Several of our customers build small assembly cells that pick connector housings and turned parts, and they keep asking us for a compact pneumatic parallel gripper. We'd sell about 1,200 a year. Parts weigh up to 0.25 kg and are 13 to 17 mm wide between bare fingers. Each finger has to travel 4 mm and grip with at least 25 N at 0.5 MPa, with the part up to 30 mm ahead of the gripper's front face. Some cells run 0.7 MPa, but there the part sits within 15 mm of that face. Proof pressure is 1.05 MPa. The cells have one hose per gripper, and the fingers must open by themselves when the valve vents it. No play you can feel at the fingertips, please, and it should last 5 million grips, indoors, at 5 to 50 °C.

It rides on light arms, so keep it under 220 g and within 80 mm long, 55 mm wide and 30 mm thick, fingers included. The hose fitting is M5. Customers' brackets use two M4 screws: 32 mm apart on a broad face, 17 mm apart on a narrow one, or 27 mm apart at the back beside a 19 mm locating spigot, 1.2 mm high. Their jaws bolt on with two M3 screws 8 mm apart. Their slim magnetic switches need a groove 5.4 mm wide at the mouth, 6.4 mm inside and 4.6 mm deep.

I want the works cost under €150. We're a small machine shop with good milling, turning and grinding. There's no money for moulds. I can stretch to one simple tool of up to €3,000. One fitter builds them all, with hand tools and an arbor press.

---

## What the grip asks of the guide

The grip point, 30 mm ahead of the front face, does most to shape this gripper. With the finger guide 5 mm behind that face and the drive pin 3 mm further back, the lever is 38 mm. At 33 N that is 1.25 N·m on each finger. At 0.7 MPa the lever is 23 mm, and 50 N gives 1.15 N·m. The first case sizes the guide.

Holding 0.25 kg takes 2.5 N. Two fingers at 25 N with friction of 0.2 hold 10 N, so the force target suits the payload.

## Choosing guide, drive and bore

| Choice | Option | At the brief's limits | Result |
|---|---|---|---|
| Guide | Plain slide | Width leaves a base 23.5 mm long; two edge forces of 37 N × 0.12 take 9 N of 32 N, leaving 23 N | Below 25 N, and needs running play |
| Guide | Crossed rollers in V-grooves | Little friction; play can be set to nothing | Chosen |
| Drive | 45° wedge hooks | Half of 63 N × 0.82 = 26 N | Almost no margin |
| Drive | Two bell cranks | Half of 63 N × 11/9.7 × 0.89 = 32 N | Chosen |
| Bore | 12 mm | 43 N, less 15.5 N spring and 6 N seals, gives 11 N a finger | Too weak |
| Bore | 20 mm | 60 N × 38 mm = 2.3 N·m; with 5 mm walls, 30 mm thick | Overloads the rollers, no room left |
| Bore | 16 mm | See below | Chosen |

## One hose, and a spring to open

Air enters on the rod side and pulls the piston back. The cranks turn that pull into closing. A spring behind the piston opens the fingers when the line vents.

The annulus of 16 by 5.97 mm is 173 mm², which gives 86.5 N at 0.5 MPa. The spring takes 15.5 N at mid stroke and the pressed lips about 8 N. That leaves 63 N, or 32 N a finger. At 0.7 MPa it is about 48 N.

The spring has 0.9 mm wire, 13 mm outside diameter and 3.5 active coils. At 1.1 N/mm it gives 13 N open and 18 N shut. The greased lips should drag with about 3.5 N running and 10 N after standing. The surplus after a long stop is small, so it needs a test.

## Cranks that keep the rod's slot out of the seal

The pivots lie 11 mm each side of the piston axis, and the finger pins 9.7 mm ahead of them. For 4 mm of finger travel the piston moves 4 × 11/9.7 = 4.54 mm, and each crank swings 11.7° either side of its middle.

Both inner forks share one cross pin in the slotted head of the rod. Each fork is 1.3 mm thick, so the two lie side by side in a 3 mm slot. The pin works from 0 to 4.54 mm ahead of the pivots. Centred on them, the slot's root would enter the rod seal when the fingers shut; here it stops 0.4 mm short.

The pivot carries about 74 N at 0.7 MPa (54 N and 50 N at right angles). Over a 3 mm pin and the hub's 6 mm of plain bore that is 4.1 MPa, so greased plain bearings are chosen; their wear over 5 million grips isn't shown until the life test.

## Taking the play out of the rollers

Each finger base runs between two rails on two rows of six crossed rollers, 1.5 mm in diameter. One rail bears on a fixed wall. Four set screws push the other in until the play is gone. Both rails stand 0.04 mm proud of the body, so the front plate clamps them as set.

I estimate up to 100 N on the end rollers at 1.25 N·m, against a static rating of about 150 N. This is still to be tested.

## A body that brings its own switch grooves

The money for one tool goes into an extrusion die. Every sawn blank then has both undercut switch grooves, with no T-slot milling. The 5 mm wall beside the bore sees 1.05 × 8/5 = 1.7 MPa at proof pressure, against a yield of about 170 MPa, so soft, easily extruded 6063 is enough.

With no moulds, the acetal magnet holder is turned. It also serves as the piston's wear ring.

| Piece | Material | Process | What that asks of the shape |
|---|---|---|---|
| Body | Aluminium 6063-T6 | Extruded, sawn, machined, brushed; anodising isn't in the model yet | Constant outer section; cylinder bored from the rear |
| Front plate | Mild steel S235 | Laser blank, milled, blackened | Open pockets and a straight channel |
| Fingers | 16MnCr5 | Milled, raceways case-hardened, ground | Relief in the root of each groove |
| Rails | 100Cr6 | Sawn, milled, hardened, ground | One shape for both sides |
| Levers | C45 | Milled, hardened, ground | Flat profile; open forks |
| Rod | Stainless 303 | Turned, slotted, ground | Plain shank through the seal |
| Piston, rear cover | Aluminium 6061-T6 | Turned | Round, with open grooves |
| Magnet holder | Acetal | Turned | Rim and bore cut in one chucking |
| Stopper screws | 11SMnPb30 | Turned, socket broached | Undercut behind the thread |
| Spring | Spring steel | Coiled | Closed ends |

## Bought parts and air

Rollers come captive in acetal cages, so the fitter never handles loose ones. The finger and cross pins are bought needle rollers, and the pivots are dowels. Seals, bush, magnet, bumper, circlip and ordinary screws are bought too.

The hose port is M5, with a 1.5 mm drilling to the rod side. A second M5 port vents the spring chamber through a filter plug. There is no cable: switches are an accessory, worked by the ring magnet on the piston.

## Building and servicing it

1. Press in the rod seal and then its bush from the rear.
2. Fit the cross pin to the rod and push the rod in from the front.
3. Screw the dressed piston on from the rear, with a socket on its hexagon and a blade in the rod's slot.
4. Add spring, cover and circlip.
5. Hook in the levers, slide in their pins and lock them with set screws.
6. Lay in the rails, pin the fixed one and key the other with the two inner set screws, left slack. Then fit the fingers with their pins and inner stoppers.
7. Slide in the cages and fit the outer stoppers.
8. Put the plate on, add the two outer set screws, set the preload and tighten the plate.
9. Fit the vent plug and the label.

The spring and cover seal come out from the rear. The rod seal lies behind a pressed bush, so changing it is a workshop job.

## Check against the brief

| Target | Verdict |
|---|---|
| 80 × 55 × 30 mm | Met: 69 × 46.4 × 26.1 mm, fingers open, label included |
| 220 g | Met: the working estimate is 165 g, but the pieces add up to nearer 190 g (body 100, fingers 36, plate 16, guide 11, rest 24) |
| 4 mm a finger; parts 13 to 17 mm | Met: gap 19 mm open, 11 mm shut |
| 25 N at 0.5 MPa | Met by calculation: about 29 N at the shut end, where the spring is strongest and the cranks' leverage is least |
| Grip 30 mm ahead at 0.5 MPa, 15 mm at 0.7 MPa | To be tested, on the roller estimate; long jaws are not allowed at 0.7 MPa |
| 0.25 kg | Met at rest: 2 × 29 × 0.2 = 12 N. For fast moves I would advise 0.1 kg until tested. That falls short of the brief and stays open: the buyer must give the arms' acceleration, to set against 11.6 N / 0.25 kg = 46 m/s², gravity included |
| Opens when vented | To be tested after long standing |
| Proof 1.05 MPa | Low wall stress; to be tested |
| No play felt | Not met yet with the fingers idle. The guide is adjustable to none, which is to be tested, but the forks keep 0.05 mm each, so an idle finger can shift 0.05 + 0.05 × 9.7/11 = 0.09 mm, plus the pivot's slip fit, and the grip centre can wander. The forks and the levers' pivot bores must be ground closer to their pins |
| 5 million grips | To be tested; the spring works at about 600 to 830 MPa, still to be checked against its wire's fatigue limit |
| 5 to 50 °C | To be tested; the wear ring has room to swell |
| M5, M4, M3, spigot and switch groove | Met, but the lever slot cuts the groove away from 27.5 mm on, so a switch must sit behind that; switching through the wall is to be tested. A bracket on the broad face must clear the 0.1 mm label, which otherwise needs a sunk pocket |
| €150 | Not costed; served by the extrusion, bought pins and cages, and the absence of moulds. Prices at 1,200 a year, the die's against €3,000, and one fitter's hours must be worked out before release |

Two limits remain. The guide has no boot, so it needs a fairly clean cell. The stopper heads stand 1.2 mm out of the narrow faces when open, so a bracket there must end within 41 mm of the rear. The buyer has yet to confirm that the cells and brackets allow this; if not, the guide needs a cover and the stoppers flush heads.

design.py (build123d, millimetres) builds the pieces and their assembly, and ends with product, the parts list, where each made piece names the folder of its shop programs. Its other words: bodies: what moves as one, the first standing still; joins: how the copies of a body hold; joints: a tree, each at 0 in the pose drawn; flexible: thin and springy; stops: copies that meet at the end of a range; loops: pins that close a linkage; couples: gears, screws, belts and cables; springs: their two ends; order: each copy with the way it comes from, and how far; show: about six seconds of the product at work; stands: false if it is held, hung or bolted down; mounted: what a wall, door or bench holds; along: threaded on before the wire is fixed; planet: wheels on a carrier; yearly: how many are made in a year; spec: the ratings, loads, sizes and flows of such a product; drives: what moves each axis; tools: tool points with their payload; tolerances: datums, sizes and fits that matter, by piece.

FILE: design.py
"""Parallel air gripper, 16 mm bore, single-acting and normally open, with cross roller finger guides.

X runs from the rear face to the fingertips, Z along the fingers' travel, Y through the thickness.
"""
import math

from build123d import *


# ISO metric coarse threads: pitch, tap drill, diameter of the countersunk mouth
THREADS = {2.5: (0.45, 2.05, 2.8), 3: (0.5, 2.5, 3.4), 4: (0.7, 3.3, 4.6), 5: (0.8, 4.2, 5.4)}
DRILL_POINT = 140
EDGE = 0.3  # lead-in chamfers
PRESS, SLIP = 0.02, 0.03  # holes for pins are reamed so much under or over size

# Body: an extrusion with a groove for a magnetic switch in each narrow face
BODY_L, BODY_W, BODY_T, BODY_R = 47, 44, 26, 0.4
GROOVE_MOUTH, GROOVE_LIP = 5.4, 1
GROOVE_W, GROOVE_DEPTH, GROOVE_R = 6.4, 4.6, 2  # under the lips
LEVER_SLOT_W, LEVER_SLOT_DEPTH = 7, 19.5
BOSS_X, BOSS_Z, BOSS_R = 28.9, 7, 3.2  # the slot's floor is raised round the rod
BASE_SLOT_W, BASE_SLOT_DEPTH = 9.6, 8.5
FACE_HOLE_X, FACE_HOLE_PITCH = 22, 32  # M4 mounting holes in the broad face
SIDE_HOLE_X, SIDE_HOLE_PITCH = 17, 17  # M4 mounting holes in the narrow face
REAR_HOLE_PITCH = 27  # M4 mounting holes in the rear face
MOUNT_M, MOUNT_DEPTH = 4, 7
SPOT_D, SPOT_DEPTH = 3, 0.15  # spot face between the pivots
LABEL_X, LABEL_W, LABEL_H, LABEL_R, LABEL_T = 11.7, 9.5, 23, 1.5, 0.1

# Cylinder, bored from the rear face
BORE, BORE_END, BORE_LEAD = 16, 22.7, 0.5
BORE_RELIEF_X = 8.7  # up to here the bore is wider by its lead-in, so that the piston seal passes clear of the vent
RECESS_D = 19  # H7: locates the gripper; the cover's O-ring passes it and the circlip's groove without touching
SEAT_D, SEAT_DEPTH = 18, 6.6  # H7: takes the cover
SEAT_LEAD_L, SEAT_LEAD_ANGLE, SEAT_BLEND = 0.9, 20, 1  # lead-in for the O-ring, ISO 3601-2, rounded into the seat
SEAT_LEAD = SEAT_LEAD_L * math.tan(math.radians(SEAT_LEAD_ANGLE))
CLIP_X, CLIP_GROOVE_D, CLIP_GROOVE_W = 1.5, 20, 1.1  # groove for circlip DIN 472 19 x 1
SEAT_X = CLIP_X + CLIP_GROOVE_W
CORD, GLAND_W, GLAND_DEPTH = 1.5, 2, 1.3  # the cover's O-ring and its groove
CUP_SECTION, CUP_H, CUP_GROOVE_W = 1.5, 2, 2.4  # the two pneumatic U-cups and their grooves
CUP_LIP, CUP_WEB, CUP_SPREAD, CUP_HEEL = 0.35, 0.8, 0.2, 0.1  # each free lip stands out by the spread, and the heel stands back
BUSH_BORE, BUSH_D, BUSH_L = 6, 12, 3  # in an H7 seat: guides the rod and closes the open groove of its seal
BUSH_END = BORE_END + BUSH_L
CUP_GROOVE_D, ROD_SEAL_X = BUSH_BORE + 2 * CUP_SECTION, BUSH_END + CUP_GROOVE_W
ROD_HOLE = 6.3  # clears the rod behind the seal's heel
PORT_M, PORT_DEPTH, PORT_Y = 5, 6.5, 7.5  # M5 x 0.8 air ports in the lower narrow face
AIR_X, VENT_X = 21.9, 7.8
ORIFICE_D, ORIFICE_Y, ORIFICE_DEPTH = 1.5, 6.5, 19.5
VENT_L, VENT_BORE = 5, 1.5

# Linkage: one bell crank for each finger
PIVOT_X, PIVOT_Z, PIVOT_D, PIVOT_MOUTH = 32.3, 11, 3, 3.3
OUTER_ARM = 9.7  # pivot to finger pin, which lies clear of raceway and cage
FINGER_STROKE = 4
SWING = math.degrees(math.atan(FINGER_STROKE / 2 / OUTER_ARM))  # to each side of the middle
PISTON_STROKE = FINGER_STROKE * PIVOT_Z / OUTER_ARM
CROSS_PIN_X = PIVOT_X + PISTON_STROKE  # in line with the pivots when the fingers are shut
CROSS_PIN_D, CROSS_PIN_L = 2.5, 6.8  # flush with the flats of the rod's head, and captive between the slot's walls
FINGER_PIN_D, FINGER_PIN_L = 2.5, 7.8  # length h13, so never proud of the finger; a bonded slip fit, which leaves the raceways unstrained
DOWEL_LEAD, NEEDLE_R = 0.35, 0.15
LOCK_M, LOCK_Y = 3, 9.8  # holes for the set screws that hold the pivot pins in their slip fit
LOCK_L, LOCK_DEPTH = 4, 10.5

# Lever
LEVER_T, FORK_T, HUB_D, HUB_L, HUB_MOUTH = 2.8, 1.3, 5.4, 6.8, 3.8
HEEL_X, HEEL_Y, HEEL_R, CROOK_X, CROOK_Y, CROOK_R, TIP_R = 4.1, 3.1, 2.8, 3.9, 2.7, 3, 0.8
KNEE_Y, KNEE_HALF, KNEE_R = 8, 2.7, 8  # the inner arm's back is hollowed to clear the rod
OUTER_TIP, INNER_TIP, FORK_HALF = 10.6, 12.5, 2.4
FORK_OFFSET = PISTON_STROKE / 2 * math.cos(math.radians(SWING))  # the inner fork stands ahead of the pivot, square to the rod at mid stroke
FORK_STEP = 7.8  # from here on the inner arm is thinned, so that both forks lie side by side
OUTER_ROOT, INNER_ROOT = 9.4, 10.5  # centres of the forks' round ends
FORK_PLAY, FORK_LEAD = 0.05, 0.2

# Cross roller guide
RAIL_H, RAIL_W, RAIL_EDGE = 4, 3.7, 0.2
GUIDE_GAP, PRELOAD_GAP = 0.5, 0.1  # finger base to rail, and behind the adjusted rail
RAIL_CLAMP = 0.04  # +-0.02: the rails stand so far out of their pocket, and each side of the front plate clamps one like a strap
RAIL_SEAT = RAIL_H - RAIL_CLAMP
GUIDE_X = BODY_L - RAIL_SEAT + RAIL_H / 2
ROLLER_D, ROLLER_L, ROLLER_EDGE, ROLLER_PITCH, ROLLERS = 1.5, 1.4, 0.1, 2.5, 6
ROLLER_Z = [(k - (ROLLERS - 1) / 2) * ROLLER_PITCH for k in range(ROLLERS)]
VEE_DEPTH = ROLLER_D / math.sqrt(2) - GUIDE_GAP / 2
RELIEF_W, RELIEF_DEPTH = 0.4, 1  # grinding relief in the root of each vee
VEE_LEAD, VEE_RUN = 0.2, 0.8  # each vee deepens toward both ends, where the rollers are slid in
CAGE_L, CAGE_W, CAGE_T = 15.6, 3.2, 0.35
CAGE_RIB_W, CAGE_RIB_H, CAGE_PLAY = 1.7, 0.9, 0.03  # the rib that holds the rollers
RAIL_PIN_D, RAIL_PIN_L, RAIL_PIN_Z, RAIL_HOLE_D, RAIL_HOLE_DEPTH = 2, 6, 9.5, 2.2, 1.6  # keys the datum rail
PRELOAD_M, PRELOAD_L, PRELOAD_Z = 2.5, 5, (-14, -5, 5, 14)  # set screws that press the adjusted rail in
DOG_D, DOG_L, DOG_SEAT_D, DOG_SEAT_DEPTH = 1.5, 1.25, 1.7, 0.5  # their dog points key that rail

# Finger, measured from the guide's line and the finger's middle
FINGER_W, FINGER_L, OPEN_GAP = 8, 24, 19
FINGER_Z = (OPEN_GAP + FINGER_W) / 2
JAW_M, JAW_HOLES = 3, (13, 21)  # M3 at 8 mm pitch for the user's jaws
BASE_BACK, BASE_FRONT, BASE_BEVEL = 6, 3.5, 2.5
BASE_OUT = BODY_W / 2 - FINGER_Z
BASE_IN, INNER_BEVEL, ROOT_R = 7.9, 1.5, 1.6
FINGER_PIN_X = PIVOT_X + OUTER_ARM - GUIDE_X
FINGER_PIN_Z = PIVOT_Z + FINGER_STROKE / 2 - FINGER_Z
POCKET_L, POCKET_W, POCKET_DEPTH, POCKET_R, POCKET_FILLET = 8.2, 4, 4.6, 1.6, 0.5  # for the lever's fork
STOPPER_X, STOPPER_D, STOPPER_H = 0.2, 7.4, 1.2  # a broad head at each end of the base shuts the rollers in
STOPPER_M, STOPPER_L, STOPPER_DEPTH = 2.5, 4, 4.7
STOPPER_NECK_D, STOPPER_NECK_L, STOPPER_CONE = 1.9, 1.1, 0.4  # the cone carries the head past the socket's floor
STOPPER_KEY, STOPPER_SOCKET = 1.3, 1
ROLLER_Y = (FINGER_W + GUIDE_GAP) / 2
RAIL_Y = FINGER_W / 2 + GUIDE_GAP
DATUM_Y = RAIL_Y + RAIL_W
CAGE_Z = FINGER_Z + (BASE_OUT - BASE_IN) / 2 - FINGER_STROKE / 4

# Front plate
PLATE_T, PLATE_LAND = 3, 1.5
CHANNEL_W, CHANNEL_DEPTH = 10.2, 2.2
OPENING_L, OPENING_W, OPENING_R = 37, 9, 1  # for the fingers
SCREW_M, SCREW_L, SCREW_DEPTH, SCREW_HOLE = 2.5, 6, 5.5, 2.9
SCREW_Y, SCREW_PITCH, HEAD_ROOM = 10.5, 19, 6
SCREWS = [(side * SCREW_Y, k * SCREW_PITCH) for side in (-1, 1) for k in (-1, 0, 1)]

# Rear cover and circlip
CLIP_T, CLIP_LUG, CLIP_B, CLIP_HOLE, CLIP_GAP = 1, 4.1, 2.2, 2, 5
COVER_X = CLIP_X + CLIP_T
COVER_D, COVER_L, COVER_FLOOR, SPRING_POCKET = 17.95, 4, 1.2, 13.5

# Piston group
BUMPER_D, BUMPER_T, BUMPER_RECESS = 10, 1.5, 1
PISTON_D, PISTON_HEAD, PISTON_LAND, NOSE_D, NOSE_L, PISTON_HUB = 15.7, 4.6, 0.8, 14.8, 0.7, 7
HEX_AF, HEX_L = 6, 3  # on the hub's end: a socket screws the piston onto the rod inside the bore
PISTON_X = COVER_X + COVER_FLOOR + PISTON_STROKE  # the hub's end meets the cover when the fingers are shut
ROD_X = BORE_END - BUMPER_T  # the rod's shoulder
PISTON_L = ROD_X + BUMPER_RECESS - PISTON_X
HEAD_X = PISTON_X + PISTON_L - PISTON_HEAD
PISTON_SEAL_X = HEAD_X + PISTON_LAND
MAGNET_D, MAGNET_BORE, MAGNET_T = 15, 9, 1.5
HOLDER_D, HOLDER_EDGE = 15.8, 0.2  # the rim is the piston's wear ring: no metal touches the bore, and it runs free once pressed on and warm
HOLDER_FLANGE, HOLDER_SLEEVE, HOLDER_BORE = 0.8, 8.8, 6.9  # the magnet backs the flange under the spring, and leaves the sleeve room to swell on the knurl
HOLDER_SKIRT = 1.2  # lengthens the rim and centres the spring
HOLDER_X = HEAD_X - MAGNET_T - HOLDER_FLANGE
KNURL_L = MAGNET_T + HOLDER_FLANGE  # the piston's hub is knurled under the holder
ROD_D, ROD_M, ROD_THREAD, ROD_DEPTH, ROD_NECK_D, ROD_NECK_L = 5.97, 4, 8, 9.2, 2.9, 1.5
ROD_PIN = CROSS_PIN_X - ROD_X
ROD_TIP, ROD_LEAD, ROD_SLOT_W, ROD_SLOT_DEPTH, ROD_SLOT_LEAD = 2.6, 0.8, 3, 6.4, 0.4
ROD_HEAD_D, ROD_FLATS = 9, CROSS_PIN_L  # the flats lie between the lever slot's walls and clock the rod
ROD_L, ROD_SHANK = ROD_PIN + ROD_TIP, ROD_PIN - ROD_TIP

# Return spring: 1.1 N/mm, 13 N with the fingers open and 18 N shut, soft enough for millions of strokes.
# The greased lips, 69 mm at 0.05 N/mm, drag with 3.5 N running and about 10 N after standing
SPRING_D, SPRING_WIRE, SPRING_COILS, SPRING_FREE = 13, 0.9, 3.5, 23.5
SPRING_X = COVER_X + COVER_FLOOR
SPRING_L = HOLDER_X - SPRING_X

AXIS_Z = BODY_W / 2 + STOPPER_H  # height of the piston's axis
RATED_MPA, TOP_MPA = 0.5, 0.7
ANNULUS = math.pi / 4 * (BORE**2 - ROD_D**2)

SIN, COS = math.sin(math.radians(SWING)), math.cos(math.radians(SWING))
SIDES = [("upper", 1, 1), ("lower", 2, -1)]  # name, copy number, way along Z
ROWS = [(1, "upper", 1, -1), (2, "upper", 1, 1), (3, "lower", -1, 1), (4, "lower", -1, -1)]  # cage, its finger, way along Z, side along Y

UP = (Align.CENTER, Align.CENTER, Align.MIN)
DOWN = (Align.CENTER, Align.CENTER, Align.MAX)


def point_length(d):
    """Length of a drill's point."""
    return d / 2 / math.tan(math.radians(DRILL_POINT / 2))


def drilled_depth(m, depth):
    """Full-diameter depth of the tap drill under a thread."""
    return round(depth + 1.5 * THREADS[m][0] + 0.2, 1)


def outline(corners):
    """A sketch from corners (x, y, radius)."""
    with BuildSketch(mode=Mode.PRIVATE) as sketch:
        Polygon(*[corner[:2] for corner in corners], align=None)
        for x, y, radius in corners:
            if radius:
                fillet(sketch.vertices().sort_by_distance((x, y, 0))[0], radius)
    return sketch.sketch


def turned(profile):
    """A solid of revolution about Z from points (radius, z)."""
    with BuildPart(mode=Mode.PRIVATE) as solid:
        with BuildSketch(Plane.XZ) as half:
            Polygon(*profile, align=None)
        revolve(half.sketch, axis=Axis.Z)
    return solid.part


def tapped(m, depth, flat=False):
    """A blind tapped hole below z = 0, with its countersink and the drill's run-on."""
    _, drill, mouth = THREADS[m]
    floor = drilled_depth(m, depth)
    return turned([(0, 0), (0, -floor - (0 if flat else point_length(drill))), (drill / 2, -floor), (drill / 2, -depth),
                   (m / 2, -depth), (m / 2, (m - mouth) / 2), (mouth / 2, 0)])


def bored(d, mouth, depth):
    """A plain hole below z = 0 with a countersunk mouth."""
    return turned([(0, 0), (0, -depth), (d / 2, -depth), (d / 2, (d - mouth) / 2), (mouth / 2, 0)])


def facing(direction, points):
    """Places on a face that looks along direction."""
    return Locations(*[Plane(point, z_dir=direction).location for point in points])


def body_section():
    """Corners (y, z, radius) of the extrusion, anticlockwise."""
    top = BODY_W / 2
    quarter = [(BODY_T / 2, top, BODY_R), (GROOVE_MOUTH / 2, top, BODY_R), (GROOVE_MOUTH / 2, top - GROOVE_LIP, 0),
               (GROOVE_W / 2, top - GROOVE_LIP - (GROOVE_W - GROOVE_MOUTH) / 2, 0), (GROOVE_W / 2, top - GROOVE_DEPTH, GROOVE_R)]
    half = quarter + [(-y, z, radius) for y, z, radius in reversed(quarter)]
    return half + [(-y, -z, radius) for y, z, radius in half]


def vee_section():
    """A 90 degree raceway with its relief, sunk below y = 0."""
    half = [(RELIEF_W / 2, -RELIEF_DEPTH, 0), (RELIEF_W / 2, RELIEF_W / 2 - VEE_DEPTH, 0), (VEE_DEPTH, 0, 0)]
    return outline(half + [(-x, y, 0) for x, y, _ in reversed(half)])


def vee_run_in():
    """The ramps at an end of a raceway that runs along Z, deepest at z = 0."""
    sections = []
    for z, lead in ((-2 * VEE_RUN, -VEE_LEAD), (0, VEE_LEAD), (2 * VEE_RUN, -VEE_LEAD)):
        with BuildSketch(Plane.XY.offset(z), mode=Mode.PRIVATE) as section:
            RegularPolygon(VEE_DEPTH + lead, 4)
        sections.append(section.sketch)
    with BuildPart(mode=Mode.PRIVATE) as ramps:
        loft(sections, ruled=True)
    return ramps.part


def finger_section():
    """Corners (x, z, radius) of the finger with its base, anticlockwise."""
    half = FINGER_W / 2
    return [(FINGER_L, -half, EDGE), (FINGER_L, half, EDGE), (BASE_FRONT, half, ROOT_R), (BASE_FRONT, BASE_OUT, EDGE),
            (BASE_BEVEL - BASE_BACK, BASE_OUT, 0), (-BASE_BACK, BASE_OUT - BASE_BEVEL, 0), (-BASE_BACK, INNER_BEVEL - BASE_IN, 0),
            (INNER_BEVEL - BASE_BACK, -BASE_IN, 0), (BASE_FRONT, -BASE_IN, EDGE), (BASE_FRONT, -half, ROOT_R)]


def lever_section():
    """Corners (x, y, radius) of the bell crank about its pivot, anticlockwise."""
    return [(-HEEL_X, HEEL_Y, HEEL_R), (FORK_OFFSET - KNEE_HALF, -KNEE_Y, KNEE_R), (FORK_OFFSET - FORK_HALF, -INNER_TIP, TIP_R),
            (FORK_OFFSET + FORK_HALF, -INNER_TIP, TIP_R), (CROOK_X, -CROOK_Y, CROOK_R), (OUTER_TIP, -FORK_HALF, TIP_R), (OUTER_TIP, FORK_HALF, TIP_R)]


def roller_places():
    """The crossed rollers of a row that runs along Z."""
    return [Location((0, 0, z), (90, 45 * (-1) ** k, 0)) for k, z in enumerate(ROLLER_Z)]


def make_body():
    front, broad, narrow = BODY_L, -BODY_T / 2, BODY_W / 2
    pivots = [(PIVOT_X, side * PIVOT_Z) for side in (-1, 1)]
    with BuildPart() as body:
        with BuildSketch(Plane.YZ):
            add(outline(body_section()))
        extrude(amount=BODY_L)

        # cylinder: recess with the circlip's groove, cover seat with its lead-in, relief, bore, bush seat, open groove for the rod seal, rod hole
        recess, seat, bore, bush, cup, rod = RECESS_D / 2, SEAT_D / 2, BORE / 2, BUSH_D / 2, CUP_GROOVE_D / 2, ROD_HOLE / 2
        with BuildSketch(Plane.XY) as cylinder:
            Polygon((0, 0), (BODY_L, 0), (BODY_L, rod), (ROD_SEAL_X, rod), (ROD_SEAL_X, cup), (BUSH_END + EDGE, cup), (BUSH_END, cup + EDGE),
                    (BUSH_END, bush), (BORE_END + EDGE, bush), (BORE_END, bush + EDGE), (BORE_END, bore),
                    (BORE_RELIEF_X + BORE_LEAD / math.tan(math.radians(30)), bore), (BORE_RELIEF_X, bore + BORE_LEAD), (SEAT_DEPTH, bore + BORE_LEAD),
                    (SEAT_DEPTH, seat), (SEAT_X + SEAT_LEAD_L, seat), (SEAT_X, seat + SEAT_LEAD), (SEAT_X, CLIP_GROOVE_D / 2),
                    (CLIP_X, CLIP_GROOVE_D / 2), (CLIP_X, recess), (EDGE, recess), (0, recess + EDGE), align=None)
            fillet(cylinder.vertices().sort_by_distance((SEAT_X + SEAT_LEAD_L, seat, 0))[0], SEAT_BLEND)
        revolve(axis=Axis.X, mode=Mode.SUBTRACT)

        # stepped slot across the front, for the levers, the finger bases and the rails
        with BuildSketch(Plane.XY):
            with Locations((front, 0)):
                Rectangle(2 * (front - BOSS_X), LEVER_SLOT_W)
                Rectangle(2 * BASE_SLOT_DEPTH, BASE_SLOT_W)
            with Locations((front, -PRELOAD_GAP / 2)):
                Rectangle(2 * RAIL_SEAT, 2 * DATUM_Y + PRELOAD_GAP)
            with Locations((front, DATUM_Y), (front, -DATUM_Y - PRELOAD_GAP)):
                RegularPolygon(RAIL_EDGE, 4)
        extrude(amount=BODY_W, both=True, mode=Mode.SUBTRACT)
        with BuildSketch(Plane.YZ.offset(front)):
            with GridLocations(0, BODY_W + 2 * BOSS_Z, 1, 2):
                RectangleRounded(LEVER_SLOT_W, BODY_W, BOSS_R)
        extrude(amount=-LEVER_SLOT_DEPTH, mode=Mode.SUBTRACT)
        with facing((1, 0, 0), [(front, y, z) for y, z in SCREWS]):
            add(tapped(SCREW_M, SCREW_DEPTH), mode=Mode.SUBTRACT)

        # broad faces
        with facing((0, -1, 0), [(x, broad, z) for x, z in pivots]):
            add(bored(PIVOT_D + SLIP, PIVOT_MOUTH, BODY_T), mode=Mode.SUBTRACT)
        with facing((0, -1, 0), [(GUIDE_X, broad, z) for z in PRELOAD_Z]):
            add(bored(PRELOAD_M, THREADS[PRELOAD_M][2], BODY_T / 2), mode=Mode.SUBTRACT)
        with facing((0, -1, 0), [(PIVOT_X, broad, 0)]):
            Cylinder(SPOT_D / 2, SPOT_DEPTH, align=DOWN, mode=Mode.SUBTRACT)
        with facing((0, -1, 0), [(FACE_HOLE_X, broad, side * FACE_HOLE_PITCH / 2) for side in (-1, 1)]):
            add(tapped(MOUNT_M, MOUNT_DEPTH), mode=Mode.SUBTRACT)
        with facing((0, 1, 0), [(GUIDE_X, -broad, RAIL_PIN_Z)]):
            add(bored(RAIL_PIN_D - PRESS, RAIL_PIN_D + EDGE, BODY_T / 2), mode=Mode.SUBTRACT)

        # narrow faces and rear face
        for way in (-1, 1):
            with facing((0, 0, way), [(PIVOT_X, side * LOCK_Y, way * narrow) for side in (-1, 1)]):
                add(tapped(LOCK_M, LOCK_DEPTH), mode=Mode.SUBTRACT)
        with facing((0, 0, 1), [(SIDE_HOLE_X, side * SIDE_HOLE_PITCH / 2, narrow) for side in (-1, 1)]):
            add(tapped(MOUNT_M, MOUNT_DEPTH), mode=Mode.SUBTRACT)
        with facing((-1, 0, 0), [(0, 0, side * REAR_HOLE_PITCH / 2) for side in (-1, 1)]):
            add(tapped(MOUNT_M, MOUNT_DEPTH), mode=Mode.SUBTRACT)

        # air port to the rod side, vent port to the spring chamber
        with facing((0, 0, -1), [(x, PORT_Y, -narrow) for x in (AIR_X, VENT_X)]):
            add(tapped(PORT_M, PORT_DEPTH, flat=True), mode=Mode.SUBTRACT)
        with facing((0, 0, -1), [(x, ORIFICE_Y, -narrow) for x in (AIR_X, VENT_X)]):
            Cylinder(ORIFICE_D / 2, ORIFICE_DEPTH, align=DOWN, mode=Mode.SUBTRACT)
    return body.part


def make_front_plate():
    """Lies on z = 0 with the fingers' travel along X."""
    with BuildPart() as plate:
        with BuildSketch():
            RectangleRounded(BODY_W, BODY_T, BODY_R)
            RectangleRounded(OPENING_L, OPENING_W, OPENING_R, mode=Mode.SUBTRACT)
            with GridLocations(SCREW_PITCH, 2 * SCREW_Y, 3, 2):
                Circle(SCREW_HOLE / 2, mode=Mode.SUBTRACT)
        extrude(amount=PLATE_T)
        Box(BODY_W, CHANNEL_W, CHANNEL_DEPTH, align=UP, mode=Mode.SUBTRACT)  # clears the finger bases and their stoppers
        with BuildSketch(Plane.XY.offset(PLATE_LAND)):  # pockets for the screw heads, open to the rim
            with GridLocations(2 * SCREW_PITCH + HEAD_ROOM, 2 * SCREW_Y + HEAD_ROOM, 2, 2):
                RectangleRounded(2 * HEAD_ROOM, 2 * HEAD_ROOM, HEAD_ROOM / 2)
            with GridLocations(0, 2 * SCREW_Y + HEAD_ROOM, 1, 2):
                SlotOverall(2 * HEAD_ROOM, HEAD_ROOM, rotation=90)
        extrude(amount=PLATE_T, mode=Mode.SUBTRACT)
    return plate.part


def make_finger():
    half = FINGER_W / 2
    with BuildPart() as finger:
        with BuildSketch(Plane.XZ):
            add(outline(finger_section()))
        extrude(amount=half, both=True)
        with BuildSketch(Plane.XY):
            with PolarLocations(half, 2, start_angle=90):
                add(vee_section(), rotation=-90)
        extrude(amount=BODY_W / 2, both=True, mode=Mode.SUBTRACT)
        with Locations(*[(0, side * half, end) for side in (-1, 1) for end in (BASE_OUT, -BASE_IN)]):
            add(vee_run_in(), mode=Mode.SUBTRACT)
        with BuildSketch(Plane.YZ.offset(-BASE_BACK)):
            with Locations((0, FINGER_PIN_Z)):
                RectangleRounded(POCKET_W, POCKET_L, POCKET_R)
        extrude(amount=POCKET_DEPTH, mode=Mode.SUBTRACT)
        floor = finger.faces().sort_by_distance((POCKET_DEPTH - BASE_BACK, 0, FINGER_PIN_Z))[0]
        fillet(floor.edges(), POCKET_FILLET)
        with facing((0, 1, 0), [(FINGER_PIN_X, half, FINGER_PIN_Z)]):
            add(bored(FINGER_PIN_D + SLIP, FINGER_PIN_D + EDGE, FINGER_W), mode=Mode.SUBTRACT)
        for way, end in ((1, BASE_OUT), (-1, -BASE_IN)):
            with facing((0, 0, way), [(x, 0, way * half) for x in JAW_HOLES]):
                add(bored(JAW_M, THREADS[JAW_M][2], half), mode=Mode.SUBTRACT)
            with facing((0, 0, way), [(STOPPER_X, 0, end)]):
                add(tapped(STOPPER_M, STOPPER_DEPTH), mode=Mode.SUBTRACT)
    return finger.part


def make_rail():
    """Runs along Z; the raceway is in the face at y = 0."""
    with BuildPart() as rail:
        with BuildSketch() as section:
            Rectangle(RAIL_H, RAIL_W, align=(Align.CENTER, Align.MAX))
            chamfer(section.vertices().group_by(Axis.Y)[0], RAIL_EDGE)
            add(vee_section(), mode=Mode.SUBTRACT)
        extrude(amount=BODY_W / 2, both=True)
        with Locations((0, 0, -BODY_W / 2), (0, 0, BODY_W / 2)):
            add(vee_run_in(), mode=Mode.SUBTRACT)
        with facing((0, -1, 0), [(0, -RAIL_W, z) for z in PRELOAD_Z]):
            Cylinder(DOG_SEAT_D / 2, DOG_SEAT_DEPTH, align=DOWN, mode=Mode.SUBTRACT)
        with facing((0, -1, 0), [(0, -RAIL_W, RAIL_PIN_Z)]):
            Cylinder(RAIL_HOLE_D / 2, RAIL_HOLE_DEPTH, align=DOWN, mode=Mode.SUBTRACT)
    return rail.part


def make_lever():
    """The pivot is Z, the outer arm points along +X and the inner arm along -Y."""
    with BuildPart() as lever:
        with BuildSketch():
            add(outline(lever_section()))
            for angle, mouth, depth, pin in ((0, (OUTER_TIP, 0), OUTER_TIP - OUTER_ROOT, FINGER_PIN_D),
                                             (90, (FORK_OFFSET, -INNER_TIP), INNER_TIP - INNER_ROOT, CROSS_PIN_D)):
                width = pin + FORK_PLAY
                with Locations(mouth):
                    SlotCenterToCenter(2 * depth, width, rotation=angle, mode=Mode.SUBTRACT)
                    RegularPolygon(width / 2 + FORK_LEAD, 4, mode=Mode.SUBTRACT)
        extrude(amount=LEVER_T / 2, both=True)
        with Locations((FORK_OFFSET, -FORK_STEP, FORK_T - LEVER_T / 2)):
            Box(4 * FORK_HALF, INNER_TIP, LEVER_T, align=(Align.CENTER, Align.MAX, Align.MIN), mode=Mode.SUBTRACT)
        Cylinder(HUB_D / 2, HUB_L)
        for way in (-1, 1):
            with facing((0, 0, way), [(0, 0, way * HUB_L / 2)]):
                add(bored(PIVOT_D + SLIP, HUB_MOUTH, HUB_L), mode=Mode.SUBTRACT)
    return lever.part


def make_rod():
    """The shoulder lies at z = 0, the thread below it. Only the stud, the lead-in and the ground shank pass through the seal."""
    r, m, neck, head = ROD_D / 2, ROD_M / 2, ROD_NECK_D / 2, ROD_HEAD_D / 2
    with BuildPart() as rod:
        with BuildSketch(Plane.XZ):
            Polygon((0, -ROD_THREAD), (neck, -ROD_THREAD), (m, m - neck - ROD_THREAD), (m, -ROD_NECK_L), (neck, -ROD_NECK_L), (neck, 0),
                    (r - EDGE, 0), (r, ROD_LEAD), (r, ROD_SHANK), (head, ROD_SHANK), (head, ROD_L - EDGE), (head - EDGE, ROD_L), (0, ROD_L), align=None)
        revolve(axis=Axis.Z)
        with BuildSketch(Plane.YZ):  # the slot for the forks with its lead-in, and the flats
            with Locations((0, ROD_L)):
                Rectangle(ROD_SLOT_W, 2 * ROD_SLOT_DEPTH)
                RegularPolygon(ROD_SLOT_W / 2 + ROD_SLOT_LEAD, 4)
                with GridLocations(ROD_FLATS + head, 0, 2, 1):
                    Rectangle(head, 2 * ROD_SLOT_DEPTH)
        extrude(amount=ROD_HEAD_D, both=True, mode=Mode.SUBTRACT)
        with facing((0, -1, 0), [(0, -ROD_FLATS / 2, ROD_PIN)]):
            add(bored(CROSS_PIN_D - PRESS, CROSS_PIN_D + EDGE, ROD_FLATS), mode=Mode.SUBTRACT)
    return rod.part


def make_piston():
    """The hub's end lies at z = 0."""
    hub, r, nose, floor = PISTON_HUB / 2, PISTON_D / 2, NOSE_D / 2, BORE / 2 - CUP_SECTION
    head = PISTON_L - PISTON_HEAD
    gland = head + PISTON_LAND
    with BuildPart() as piston:
        with BuildSketch(Plane.XZ):
            Polygon((0, 0), (hub - EDGE, 0), (hub, EDGE), (hub, head), (r, head), (r, gland), (floor, gland), (floor, gland + CUP_GROOVE_W),
                    (r, gland + CUP_GROOVE_W), (r, PISTON_L - NOSE_L), (nose, PISTON_L), (0, PISTON_L), align=None)
        revolve(axis=Axis.Z)
        with BuildSketch():
            Circle(PISTON_HUB)
            RegularPolygon(HEX_AF / 2, 6, major_radius=False, mode=Mode.SUBTRACT)
        extrude(amount=HEX_L, mode=Mode.SUBTRACT)
        with Locations((0, 0, PISTON_L)):
            Cylinder(BUMPER_D / 2, BUMPER_RECESS, align=DOWN, mode=Mode.SUBTRACT)
        with Locations((0, 0, PISTON_L - BUMPER_RECESS)):
            add(tapped(ROD_M, ROD_DEPTH), mode=Mode.SUBTRACT)
    return piston.part


def make_magnet_holder():
    """The spring's seat lies at z = 0."""
    top, r, sleeve, pocket = HOLDER_FLANGE + MAGNET_T, HOLDER_D / 2, HOLDER_SLEEVE / 2, SPRING_POCKET / 2
    with BuildPart() as holder:
        with BuildSketch(Plane.XZ):
            Polygon((0, 0), (pocket, 0), (pocket, -HOLDER_SKIRT), (r, -HOLDER_SKIRT), (r, HOLDER_FLANGE - HOLDER_EDGE),
                    (r - HOLDER_EDGE, HOLDER_FLANGE), (sleeve, HOLDER_FLANGE), (sleeve, top), (0, top), align=None)
        revolve(axis=Axis.Z)
        with Locations((0, 0, top)):
            add(bored(HOLDER_BORE, HOLDER_BORE + 2 * EDGE, top), mode=Mode.SUBTRACT)
    return holder.part


def make_rear_cover():
    r, floor, pocket, land = COVER_D / 2, SEAT_D / 2 - GLAND_DEPTH, SPRING_POCKET / 2, (COVER_L - GLAND_W) / 2
    with BuildPart() as cover:
        with BuildSketch(Plane.XZ):
            Polygon((0, 0), (r, 0), (r, land), (floor, land), (floor, land + GLAND_W), (r, land + GLAND_W), (r, COVER_L - EDGE),
                    (r - EDGE, COVER_L), (pocket + EDGE, COVER_L), (pocket, COVER_L - EDGE), (pocket, COVER_FLOOR), (0, COVER_FLOOR), align=None)
        revolve(axis=Axis.Z)
    return cover.part


def make_stopper_screw():
    r, m, neck = STOPPER_D / 2, STOPPER_M / 2, STOPPER_NECK_D / 2
    with BuildPart() as screw:
        with BuildSketch(Plane.XZ):
            Polygon((0, -STOPPER_L), (neck, -STOPPER_L), (m, m - neck - STOPPER_L), (m, -STOPPER_NECK_L), (neck, -STOPPER_NECK_L),
                    (neck, -STOPPER_CONE), (neck + STOPPER_CONE, 0), (r, 0), (r, STOPPER_H - EDGE), (r - EDGE, STOPPER_H), (0, STOPPER_H), align=None)
        revolve(axis=Axis.Z)
        with BuildSketch(Plane.XY.offset(STOPPER_H)):
            RegularPolygon(STOPPER_KEY / 2, 6, major_radius=False)
        extrude(amount=-STOPPER_SOCKET, mode=Mode.SUBTRACT)
        with Locations((0, 0, STOPPER_H - STOPPER_SOCKET)):
            Cone(0, STOPPER_KEY / 2, point_length(STOPPER_KEY), align=DOWN, mode=Mode.SUBTRACT)
    return screw.part


def ring(outer, inner, length):
    with BuildPart() as part:
        Cylinder(outer / 2, length, align=UP)
        Hole(inner / 2)
    return part.part


def make_spring():
    return ring(SPRING_D, SPRING_D - 2 * SPRING_WIRE, SPRING_L)


# Bought pieces


def make_magnet():
    return ring(MAGNET_D, MAGNET_BORE, MAGNET_T)


def make_bumper():
    return ring(BUMPER_D, BUSH_BORE, BUMPER_T)


def make_rod_bush():
    with BuildPart() as bush:
        add(ring(BUSH_D, BUSH_BORE, BUSH_L))
        chamfer(bush.edges().filter_by(GeomType.CIRCLE), EDGE)
    return bush.part


def u_cup(bore):
    """With its lips free. The heel lies on z = 0, and the lips open upward, toward the pressure."""
    inner, outer = bore / 2, bore / 2 + CUP_SECTION
    side = [(-CUP_HEEL, 0), (-CUP_HEEL, CUP_WEB), (CUP_SPREAD, CUP_H - CUP_LIP / 2), (CUP_SPREAD - CUP_LIP / 2, CUP_H),
            (CUP_SPREAD - CUP_LIP, CUP_H), (-CUP_HEEL - CUP_LIP, CUP_WEB)]
    with BuildPart() as seal:
        with BuildSketch(Plane.XZ):
            Polygon(*[(outer + out, z) for out, z in side], *[(inner - out, z) for out, z in reversed(side)], align=None)
        revolve(axis=Axis.Z)
    return seal.part


def make_piston_seal():
    return u_cup(BORE - 2 * CUP_SECTION)


def make_rod_seal():
    return u_cup(BUSH_BORE)


def make_cover_seal():
    with BuildPart() as seal:
        Torus((SEAT_D - CORD) / 2, CORD / 2)
    return seal.part


def dowel(d, length):
    """Hardened, m6; the end with the lead lies at z = 0."""
    with BuildPart() as pin:
        with Locations((0, 0, DOWEL_LEAD)):
            Cylinder(d / 2, length - DOWEL_LEAD, align=UP)
        fillet(pin.edges().sort_by(Axis.Z)[-1], 0.08 * d)
        Cone(d / 2 - DOWEL_LEAD * math.tan(math.radians(15)), d / 2, DOWEL_LEAD, align=UP)
    return pin.part


def make_pivot_pin():
    return dowel(PIVOT_D, BODY_T)


def needle(d, length):
    """A needle roller with flat ends, about its middle."""
    with BuildPart() as pin:
        Cylinder(d / 2, length)
        fillet(pin.edges().filter_by(GeomType.CIRCLE), NEEDLE_R)
    return pin.part


def make_finger_pin():
    return needle(FINGER_PIN_D, FINGER_PIN_L)


def make_cross_pin():
    return needle(CROSS_PIN_D, CROSS_PIN_L)


def make_rail_pin():
    return dowel(RAIL_PIN_D, RAIL_PIN_L)


def make_cage():
    """Runs along Z: a rib between two fins. Each pocket wraps its roller on both sides of the middle and laps over both its ends."""
    with BuildPart() as cage:
        with BuildSketch():
            RegularPolygon(CAGE_RIB_W / 2, 4)
            Rectangle(CAGE_W, CAGE_RIB_H, mode=Mode.INTERSECT)
            Rectangle(CAGE_W, CAGE_T)
        extrude(amount=CAGE_L / 2, both=True)
        with Locations(*roller_places()):
            Cylinder(ROLLER_D / 2 + CAGE_PLAY, ROLLER_L + 2 * CAGE_PLAY, mode=Mode.SUBTRACT)
    return cage.part


def make_roller():
    with BuildPart() as roller:
        Cylinder(ROLLER_D / 2, ROLLER_L)
        chamfer(roller.edges().filter_by(GeomType.CIRCLE), ROLLER_EDGE)
    return roller.part


def set_screw(m, length, key, bore=0):
    with BuildPart() as screw:
        Cylinder(m / 2, length, align=DOWN)
        chamfer(screw.edges().sort_by(Axis.Z)[0], 0.12 * m)
        with BuildSketch():
            RegularPolygon(key / 2, 6, major_radius=False)
        extrude(amount=-0.39 * length, mode=Mode.SUBTRACT)
        if bore:
            Hole(bore / 2)
    return screw.part


def make_preload_screw():
    with BuildPart() as screw:
        add(set_screw(PRELOAD_M, PRELOAD_L - DOG_L, key=1.3))
        with Locations((0, 0, DOG_L - PRELOAD_L)):
            Cylinder(DOG_D / 2, DOG_L, align=DOWN)
    return screw.part


def make_lock_screw():
    return set_screw(LOCK_M, LOCK_L, key=1.5)


def make_vent_plug():
    return set_screw(PORT_M, VENT_L, key=2.5, bore=VENT_BORE)


def make_plate_screw():
    head, rim, top, height, key = 4.7 / 2, 0.2, 0.95, 1.4, 1.5  # ISO 7380 M2.5
    with BuildPart() as screw:
        with BuildSketch(Plane.XZ):
            with BuildLine():
                Polyline((top, height), (0, height), (0, -SCREW_L), (SCREW_M / 2 - EDGE, -SCREW_L), (SCREW_M / 2, EDGE - SCREW_L),
                         (SCREW_M / 2, 0), (head, 0), (head, rim))
                RadiusArc((head, rim), (top, height), -head)
            make_face()
        revolve(axis=Axis.Z)
        with BuildSketch(Plane.XY.offset(height)):
            RegularPolygon(key / 2, 6, major_radius=False)
        extrude(amount=-1, mode=Mode.SUBTRACT)
    return screw.part


def make_circlip():
    outer = CLIP_GROOVE_D / 2
    reach, across = outer - CLIP_LUG + CLIP_HOLE, CLIP_GAP / 2 + CLIP_HOLE
    turn = math.asin(across / reach)
    with BuildPart() as clip:
        with BuildSketch() as flat:
            Circle(outer + CLIP_B)
            with Locations((0, -0.2 * CLIP_B)):
                Circle(outer - 0.8 * CLIP_B, mode=Mode.SUBTRACT)
            with Locations(Location((0, 0, 0), (0, 0, math.degrees(turn)))):
                with Locations((-CLIP_GAP / 4, -outer)):
                    Rectangle(2 * CLIP_HOLE + CLIP_GAP / 2, 2 * CLIP_LUG)
            mirror(about=Plane.YZ)
            Circle(outer, mode=Mode.INTERSECT)
            Rectangle(CLIP_GAP, 2 * outer, align=(Align.CENTER, Align.MAX), mode=Mode.SUBTRACT)
            fillet(flat.vertices(), 0.2 * CLIP_B)
            with Locations(*[(side * across, -reach * math.cos(turn)) for side in (-1, 1)]):
                Circle(CLIP_HOLE / 2, mode=Mode.SUBTRACT)
        extrude(amount=CLIP_T)
    return clip.part


def make_label():
    with BuildPart() as label:
        with BuildSketch():
            RectangleRounded(LABEL_W, LABEL_H, LABEL_R)
        extrude(amount=LABEL_T)
    return label.part


def at(x, y=0, z=0):
    """A point, with z counted from the piston's axis."""
    return [x, y, AXIS_Z + z]


def on_axis(x):
    """Lays a piece's Z along the piston's axis."""
    return Location(at(x), (0, 90, 0))


def copies(name, first, last):
    return [f"{name}-{k}" for k in range(first, last + 1)]


def row_of(k):
    """The rollers in cage k."""
    return copies("Roller", (k - 1) * ROLLERS + 1, k * ROLLERS)

if __name__ == "__main__":
    halves = [Location(at(0)), Location(at(0), (180, 0, 0))]  # the lower finger's parts are the upper's, turned about the piston's axis
    rows = [half * Location((GUIDE_X, side * ROLLER_Y, CAGE_Z)) for half in halves for side in (-1, 1)]
    finger, lever, rail, cage, roller = make_finger(), make_lever(), make_rail(), make_cage(), make_roller()
    stopper, finger_pin, pivot_pin = make_stopper_screw(), make_finger_pin(), make_pivot_pin()
    lock_screw, preload_screw, plate_screw = make_lock_screw(), make_preload_screw(), make_plate_screw()
    stopper_places = [Location((GUIDE_X + STOPPER_X, 0, FINGER_Z - BASE_IN), (180, 0, 0)), Location((GUIDE_X + STOPPER_X, 0, FINGER_Z + BASE_OUT))]
    assembly = Compound(children=[
        Location(at(0)) * make_body(),  # Body-1
        on_axis(BODY_L) * make_front_plate(),  # Front plate-1
        *[Location(at(BODY_L + PLATE_LAND, y, z), (0, 90, 0)) * plate_screw for y, z in SCREWS],  # Plate screw
        Location(at(GUIDE_X, RAIL_Y), (0, 0, 180)) * rail,  # Rail-1
        Location(at(GUIDE_X, -RAIL_Y)) * rail,  # Rail-2
        Location(at(GUIDE_X, BODY_T / 2 - RAIL_PIN_L, RAIL_PIN_Z), (-90, 0, 0)) * make_rail_pin(),  # Rail pin-1
        *[Location(at(GUIDE_X, DOG_SEAT_DEPTH - DATUM_Y - PRELOAD_L, z), (90, 0, 0)) * preload_screw for z in PRELOAD_Z],  # Preload screw
        *[half * Location((GUIDE_X, 0, FINGER_Z)) * finger for half in halves],  # Finger
        *[half * Location((GUIDE_X + FINGER_PIN_X, 0, FINGER_Z + FINGER_PIN_Z), (-90, 0, 0)) * finger_pin for half in halves],  # Finger pin
        *[half * place * stopper for half in halves for place in stopper_places],  # Stopper screw
        *[row * cage for row in rows],  # Cage
        *[row * place * roller for row in rows for place in roller_places()],  # Roller
        *[half * Location((PIVOT_X, 0, PIVOT_Z), (90, 0, SWING)) * lever for half in halves],  # Lever
        *[Location(at(PIVOT_X, BODY_T / 2, way * PIVOT_Z), (90, 0, 0)) * pivot_pin for way in (1, -1)],  # Pivot pin
        *[half * Location((PIVOT_X, side * LOCK_Y, PIVOT_Z + PIVOT_D / 2 + LOCK_L)) * lock_screw for half in halves for side in (-1, 1)],  # Lock screw
        on_axis(ROD_X) * make_rod(),  # Rod-1
        Location(at(CROSS_PIN_X), (90, 0, 0)) * make_cross_pin(),  # Cross pin-1
        on_axis(PISTON_X) * make_piston(),  # Piston-1
        on_axis(ROD_X) * make_bumper(),  # Bumper-1
        on_axis(PISTON_SEAL_X) * make_piston_seal(),  # Piston seal-1
        on_axis(HEAD_X - MAGNET_T) * make_magnet(),  # Magnet-1
        on_axis(HOLDER_X) * make_magnet_holder(),  # Magnet holder-1
        Location(at(ROD_SEAL_X), (0, -90, 0)) * make_rod_seal(),  # Rod seal-1
        on_axis(BORE_END) * make_rod_bush(),  # Rod bush-1
        on_axis(SPRING_X) * make_spring(),  # Spring-1
        on_axis(COVER_X) * make_rear_cover(),  # Rear cover-1
        on_axis(COVER_X + COVER_L / 2) * make_cover_seal(),  # Cover seal-1
        on_axis(CLIP_X) * make_circlip(),  # Circlip-1
        Location(at(VENT_X, PORT_Y, -BODY_W / 2), (180, 0, 0)) * make_vent_plug(),  # Vent plug-1
        Location(at(LABEL_X, -BODY_T / 2), (90, 0, 0)) * make_label(),  # Label-1
    ])


# Supply: air at 0.25 to 0.7 MPa from an outside 3/2 valve and flow control, through the M5 port to the rod side; exhausting it opens the fingers.
# At mid stroke each finger grips with 32 N at 0.5 MPa and 48 N at 0.7 MPa. The drive's forces are the cylinder's, before spring and seals take their share.
# Bore, rod, seals, pins, forks and raceways are greased at assembly with lithium soap grease, NLGI 2.
# The spring chamber breathes through the vent plug. There is no cable or board: magnetic switches are an accessory.
CAGED_ROLLERS = "crossed roller cage, acetal, with 6 captive rollers 1.5 x 1.4 at 2.5 pitch"
product = {
    "name": "Parallel air gripper, 16 mm bore, single-acting, cross roller guides",
    "yearly": 1200,
    "pieces": {
        "Body": {"folder": "body", "material": "aluminium 6063-T6", "finish": "brushed aluminium"},
        "Front plate": {"folder": "front_plate", "material": "mild steel S235", "finish": "blackened steel"},
        "Finger": {"folder": "finger", "material": "case-hardening steel 16MnCr5", "finish": "grey steel"},
        "Rail": {"folder": "rail", "material": "bearing steel 100Cr6", "finish": "dark grey steel"},
        "Lever": {"folder": "lever", "material": "steel C45", "finish": "blackened steel"},
        "Stopper screw": {"folder": "stopper_screw", "material": "free-cutting steel 11SMnPb30", "finish": "blackened steel",
                          "threads": [{"male": True, "d": STOPPER_M, "pitch": THREADS[STOPPER_M][0], "from": [0, 0, -STOPPER_NECK_L], "to": [0, 0, -STOPPER_L]}]},
        "Rod": {"folder": "rod", "material": "stainless steel 303", "finish": "stainless steel",
                "threads": [{"male": True, "d": ROD_M, "pitch": THREADS[ROD_M][0], "from": [0, 0, -ROD_NECK_L], "to": [0, 0, -ROD_THREAD]}]},
        "Piston": {"folder": "piston", "material": "aluminium 6061-T6", "finish": "aluminium",
                   "threads": [{"male": False, "d": ROD_M, "pitch": THREADS[ROD_M][0], "from": [0, 0, PISTON_L - BUMPER_RECESS],
                                "to": [0, 0, PISTON_L - BUMPER_RECESS - ROD_DEPTH]}]},
        "Magnet holder": {"folder": "magnet_holder", "material": "acetal (POM)", "finish": "white plastic"},
        "Rear cover": {"folder": "rear_cover", "material": "aluminium 6061-T6", "finish": "anodised aluminium"},
        "Spring": {"folder": "spring", "material": "spring steel", "finish": "steel"},
        "Cage": {"bought": CAGED_ROLLERS, "material": "acetal (POM)", "finish": "black plastic", "grams": 0.02},
        "Roller": {"bought": CAGED_ROLLERS, "material": "bearing steel, 60 HRC", "finish": "ground steel", "grams": 0.02},
        "Pivot pin": {"bought": "hardened dowel pin 3 m6 x 26, steel, ISO 8734", "material": "hardened steel, 60 HRC", "finish": "blackened steel", "grams": 1.4},
        "Finger pin": {"bought": "needle roller 2.5 x 7.8, flat ends", "material": "bearing steel, 60 HRC", "finish": "ground steel", "grams": 0.3},
        "Rail pin": {"bought": "hardened dowel pin 2 m6 x 6, steel, ISO 8734", "material": "hardened steel, 60 HRC", "finish": "ground steel", "grams": 0.15},
        "Cross pin": {"bought": "needle roller 2.5 x 6.8, flat ends", "material": "bearing steel, 60 HRC", "finish": "ground steel", "grams": 0.26},
        "Plate screw": {"bought": "ISO7380 M2.5x6", "finish": "blackened steel"},
        "Preload screw": {"bought": "set screw M2.5 x 5 with dog point, hexagon socket, ISO 4028", "material": "steel 45H", "finish": "blackened steel", "grams": 0.11,
                          "threads": [{"male": True, "d": PRELOAD_M, "pitch": THREADS[PRELOAD_M][0], "from": [0, 0, 0], "to": [0, 0, DOG_L - PRELOAD_L]}]},
        "Lock screw": {"bought": "ISO4026 M3x4", "finish": "blackened steel"},
        "Piston seal": {"bought": "pneumatic U-cup lip seal 13 x 16 x 2, low friction", "material": "rubber NBR", "finish": "black rubber", "grams": 0.12},
        "Rod seal": {"bought": "pneumatic U-cup lip seal 6 x 9 x 2, low friction", "material": "rubber NBR", "finish": "black rubber", "grams": 0.06},
        "Rod bush": {"bought": "sintered bronze bush 6 x 12 x 3, outside r6", "material": "sintered bronze SINT-A50, oil-soaked", "finish": "bronze", "grams": 1.6},
        "Cover seal": {"bought": "ORING 15x1.5", "material": "rubber NBR"},
        "Circlip": {"bought": "bore circlip DIN 472 19 x 1, groove 20 x 1.1", "material": "spring steel", "finish": "blackened spring steel", "grams": 0.8, "flexible": True},
        "Magnet": {"bought": "ring magnet 15 x 9 x 1.5, magnetised along, neodymium N48", "material": "neodymium", "finish": "nickel", "grams": 1.3},
        "Bumper": {"bought": "urethane rubber washer 6 x 10 x 1.5", "material": "urethane rubber", "finish": "#c9a24a rubber", "grams": 0.1},
        "Vent plug": {"bought": "breather plug M5 with sintered filter, hexagon socket", "material": "brass", "finish": "brass", "grams": 0.6,
                      "threads": [{"male": True, "d": PORT_M, "pitch": THREADS[PORT_M][0], "from": [0, 0, 0], "to": [0, 0, -VENT_L]}]},
        "Label": {"bought": "self-adhesive film label 9.5 x 23", "material": "PET", "finish": "#dcdcdc plastic", "grams": 0.03},
    },
    "bodies": {
        "body": ["Body-1"],
        "piston": ["Piston-1", "Rod-1", "Cross pin-1", "Bumper-1", "Piston seal-1", "Magnet-1", "Magnet holder-1"],
        **{f"{name} lever": [f"Lever-{k}"] for name, k, _ in SIDES},
        **{f"{name} finger": [f"Finger-{k}", f"Finger pin-{k}", *copies("Stopper screw", 2 * k - 1, 2 * k)] for name, k, _ in SIDES},
        **{f"cage {row}": [f"Cage-{row}"] for row, *_ in ROWS},
        **{roller.lower(): [roller] for row, *_ in ROWS for roller in row_of(row)},
    },
    "joins": [
        *[[f"Finger pin-{k}", f"Finger-{k}", "glue"] for k in (1, 2)],  # retaining compound; the walls of the body's slot also bar its way out
        ["Cross pin-1", "Rod-1", "press"],  # pressed flush against an anvil, with a shim in the slot
        ["Rod bush-1", "Body-1", "press"],
        ["Magnet holder-1", "Piston-1", "press"],  # on the knurl, and the spring keeps it home
        ["Rail pin-1", "Body-1", "press"],
        ["Bumper-1", "Piston-1", "glue"],
        ["Label-1", "Body-1", "glue"],
        # thread locker of medium strength, which a key can undo
        ["Rod-1", "Piston-1", "glue"],
        *[[screw, f"Finger-{k}", "glue"] for k in (1, 2) for screw in copies("Stopper screw", 2 * k - 1, 2 * k)],
        *[[screw, "Body-1", "glue"] for screw in (*copies("Preload screw", 1, len(PRELOAD_Z)), *copies("Lock screw", 1, 4),
                                                  *copies("Plate screw", 1, len(SCREWS)), "Vent plug-1")],
    ],
    "joints": [
        {"name": "piston", "type": "slide", "on": "body", "moves": "piston", "at": at(PISTON_SEAL_X), "axis": [-1, 0, 0], "range": [0, PISTON_STROKE]},
        *[{"name": f"{name} lever", "type": "hinge", "on": "body", "moves": f"{name} lever", "at": at(PIVOT_X, 0, way * PIVOT_Z),
           "axis": [0, way, 0], "range": [0, 2 * SWING]} for name, _, way in SIDES],
        *[{"name": f"{name} finger", "type": "slide", "on": "body", "moves": f"{name} finger", "at": at(GUIDE_X, 0, way * FINGER_Z),
           "axis": [0, 0, -way], "range": [0, FINGER_STROKE]} for name, _, way in SIDES],
        *[{"name": f"cage {row}", "type": "slide", "on": "body", "moves": f"cage {row}", "at": at(GUIDE_X, side * ROLLER_Y, way * CAGE_Z),
           "axis": [0, 0, -way], "range": [0, FINGER_STROKE / 2]} for row, _, way, side in ROWS],
        # a roller has no axle: it turns in the pocket of its cage
        *[{"name": roller.lower(), "type": "hinge", "on": f"cage {row}", "moves": roller.lower(),
           "at": at(GUIDE_X, side * ROLLER_Y, way * (CAGE_Z + ROLLER_Z[k])), "axis": [side * way, -side * (-1) ** k, 0]}
          for row, _, way, side in ROWS for k, roller in enumerate(row_of(row))],
    ],
    "loops": [
        *[{"between": [f"{name} lever", "piston"], "type": "slot", "at": at(CROSS_PIN_X), "axis": [0, 1, 0], "along": [SIN, 0, -way * COS]} for name, _, way in SIDES],
        *[{"between": [f"{name} lever", f"{name} finger"], "type": "slot", "at": at(GUIDE_X + FINGER_PIN_X, 0, way * (FINGER_Z + FINGER_PIN_Z)),
           "axis": [0, 1, 0], "along": [COS, 0, way * SIN]} for name, _, way in SIDES],
    ],
    "couples": [  # each roller rolls between its finger and a rail, so its cage runs at half the finger's speed
        *[{"follows": f"cage {row}", "drive": f"{name} finger", "ratio": 0.5, "between": [row_of(row)[0], f"Finger-{(row + 1) // 2}"],
           "friction": True, "planet": True} for row, name, *_ in ROWS],
        *[{"follows": roller.lower(), "drive": f"cage {row}", "ratio": math.degrees(2 / ROLLER_D), "between": [roller, "Rail-1" if side > 0 else "Rail-2"],
           "friction": True, "planet": True} for row, _, _, side in ROWS for roller in row_of(row)],
    ],
    "stops": [{"joint": "piston", "at": 0, "between": ["Bumper-1", "Rod bush-1"]},
              {"joint": "piston", "at": PISTON_STROKE, "between": ["Piston-1", "Rear cover-1"]}],
    "springs": [{"copy": "Spring-1", "from": ["body", at(SPRING_X)], "to": ["piston", at(HOLDER_X)]}],
    "drives": [{"joint": "piston", "by": ["Body-1", "Piston-1"], "rated": round(RATED_MPA * ANNULUS), "peak": round(TOP_MPA * ANNULUS), "speed": 70}],
    "tools": [{"on": "Finger-1", "at": at(GUIDE_X + JAW_HOLES[1], 0, OPEN_GAP / 2), "payload_kg": 0.25}],
    "order": [
        {"put": ["Body-1"]},
        {"put": ["Rod seal-1"], "from": [-1, 0, 0], "travel": 30},  # heel first, on a mandrel
        {"put": ["Rod bush-1"], "from": [-1, 0, 0], "travel": 30},
        {"group": "rod", "steps": [{"put": ["Rod-1"]}, {"put": ["Cross pin-1"], "from": [0, -1, 0], "travel": 8}]},
        {"put": ["@rod"], "from": [1, 0, 0], "travel": 36},  # stud first, the way the seal's lip points
        {"group": "piston", "steps": [
            {"put": ["Piston-1"]},
            {"put": ["Magnet-1"], "from": [-1, 0, 0], "travel": 12},
            {"put": ["Magnet holder-1"], "from": [-1, 0, 0], "travel": 12},
            {"put": ["Piston seal-1"], "from": [1, 0, 0], "travel": 8},
            {"put": ["Bumper-1"], "from": [1, 0, 0], "travel": 5}]},
        {"put": ["@piston"], "from": [-1, 0, 0], "travel": 26},  # screwed on by its hexagon, while a blade in the slot holds the rod
        {"put": ["Spring-1"], "from": [-1, 0, 0], "travel": 20},
        {"group": "cover", "steps": [{"put": ["Rear cover-1"]}, {"put": ["Cover seal-1"], "from": [1, 0, 0], "travel": 6}]},
        {"put": ["@cover"], "from": [-1, 0, 0], "travel": 12},
        {"put": ["Circlip-1"], "from": [-1, 0, 0], "travel": 8},
        *[step for _, k, way in SIDES for step in (  # each lever is held by its outer arm while its pin slides in
            {"put": [f"Lever-{k}"], "path": [[-3 * SIN, 0, 3 * way * COS], [25, 0, 0]]},
            {"put": [f"Pivot pin-{k}"], "from": [0, -1, 0], "travel": 30})],
        *[{"put": copies("Lock screw", 2 * k - 1, 2 * k), "from": [0, 0, way], "travel": 14} for _, k, way in SIDES],
        {"put": copies("Rail", 1, 2), "from": [1, 0, 0], "travel": 12},
        {"put": ["Rail pin-1"], "from": [0, 1, 0], "travel": 9},
        {"put": copies("Preload screw", 2, 3), "from": [0, -1, 0], "travel": 8},  # they key the adjusted rail, and stay a quarter turn slack
        *[step for name, k, way in SIDES for step in (
            {"group": f"{name} finger", "steps": [
                {"put": [f"Finger-{k}"]},
                {"put": [f"Finger pin-{k}"], "from": [0, way, 0], "travel": 12},
                {"put": [f"Stopper screw-{2 * k - 1}"], "from": [0, 0, -way], "travel": 6}]},
            {"put": [f"@{name} finger"], "path": [[2.5 * COS, 0, 2.5 * way * SIN], [12, 0, 0]]})],
        *[{"put": [f"Cage-{row}", *row_of(row)], "from": [0, 0, way], "travel": 20} for row, _, way, _ in ROWS],
        *[{"put": [f"Stopper screw-{2 * k}"], "from": [0, 0, way], "travel": 6} for _, k, way in SIDES],
        {"put": ["Front plate-1"], "from": [1, 0, 0], "travel": 26},
        {"put": ["Preload screw-1", "Preload screw-4"], "from": [0, -1, 0], "travel": 8},  # all four are now set in turn
        {"put": copies("Plate screw", 1, len(SCREWS)), "from": [1, 0, 0], "travel": 10},  # they clamp the rails as set
        {"put": ["Vent plug-1"], "from": [0, 0, -1], "travel": 8},
        {"put": ["Label-1"], "from": [0, -1, 0], "travel": 5},
    ],
    "show": [{"move": {"piston": PISTON_STROKE}, "seconds": 1.2}, {"move": {"piston": PISTON_STROKE}, "seconds": 0.8}, {"move": {"piston": 0}, "seconds": 1.2},
             *[{"move": {"piston": end}, "seconds": 0.7} for end in (PISTON_STROKE, 0) * 2]],
    "stands": False,
    "mounted": ["Body-1"],
    "tolerances": {  # the wear ring in the cylinder, and the sleeve in the magnet
        "Body": {"features": [{"at": [HEAD_X, 0, BORE / 2], "size": "H7", "ra": 0.8}]},
        "Magnet holder": {"features": [{"at": [HOLDER_D / 2, 0, 0], "size": "h8"}, {"at": [HOLDER_SLEEVE / 2, 0, HOLDER_FLANGE + MAGNET_T / 2], "size": "h8"}]},
    },
    "spec": {
        "size": [GUIDE_X + FINGER_L, BODY_T, 2 * AXIS_Z],
        "grams": 165,  # an estimate
        "mates": [["Body-1", "M5"], ["Body-1", "M4"], ["Finger-1", "M3"]],
        "work": [{"drive": "piston", "by": "fluid", "out": "upper finger", "travel": FINGER_STROKE, "newtons": 25, "rated": round(RATED_MPA * ANNULUS)}],
        "loads": [{"in": "Body-1", "bar": 10.5},
                  *[{"on": f"Finger-{k}", "newtons": 50, "way": [0, 0, way], "at": at(GUIDE_X + JAW_HOLES[1], 0, way * OPEN_GAP / 2)} for _, k, way in SIDES]],
        "flows": [{"of": "air", "bar": 10 * TOP_MPA, "in": at(AIR_X, PORT_Y, 1 - BODY_W / 2), "out": at(BORE_END - 0.25, 0, BUMPER_D / 2 + 1), "bore": 1}],
    },
}
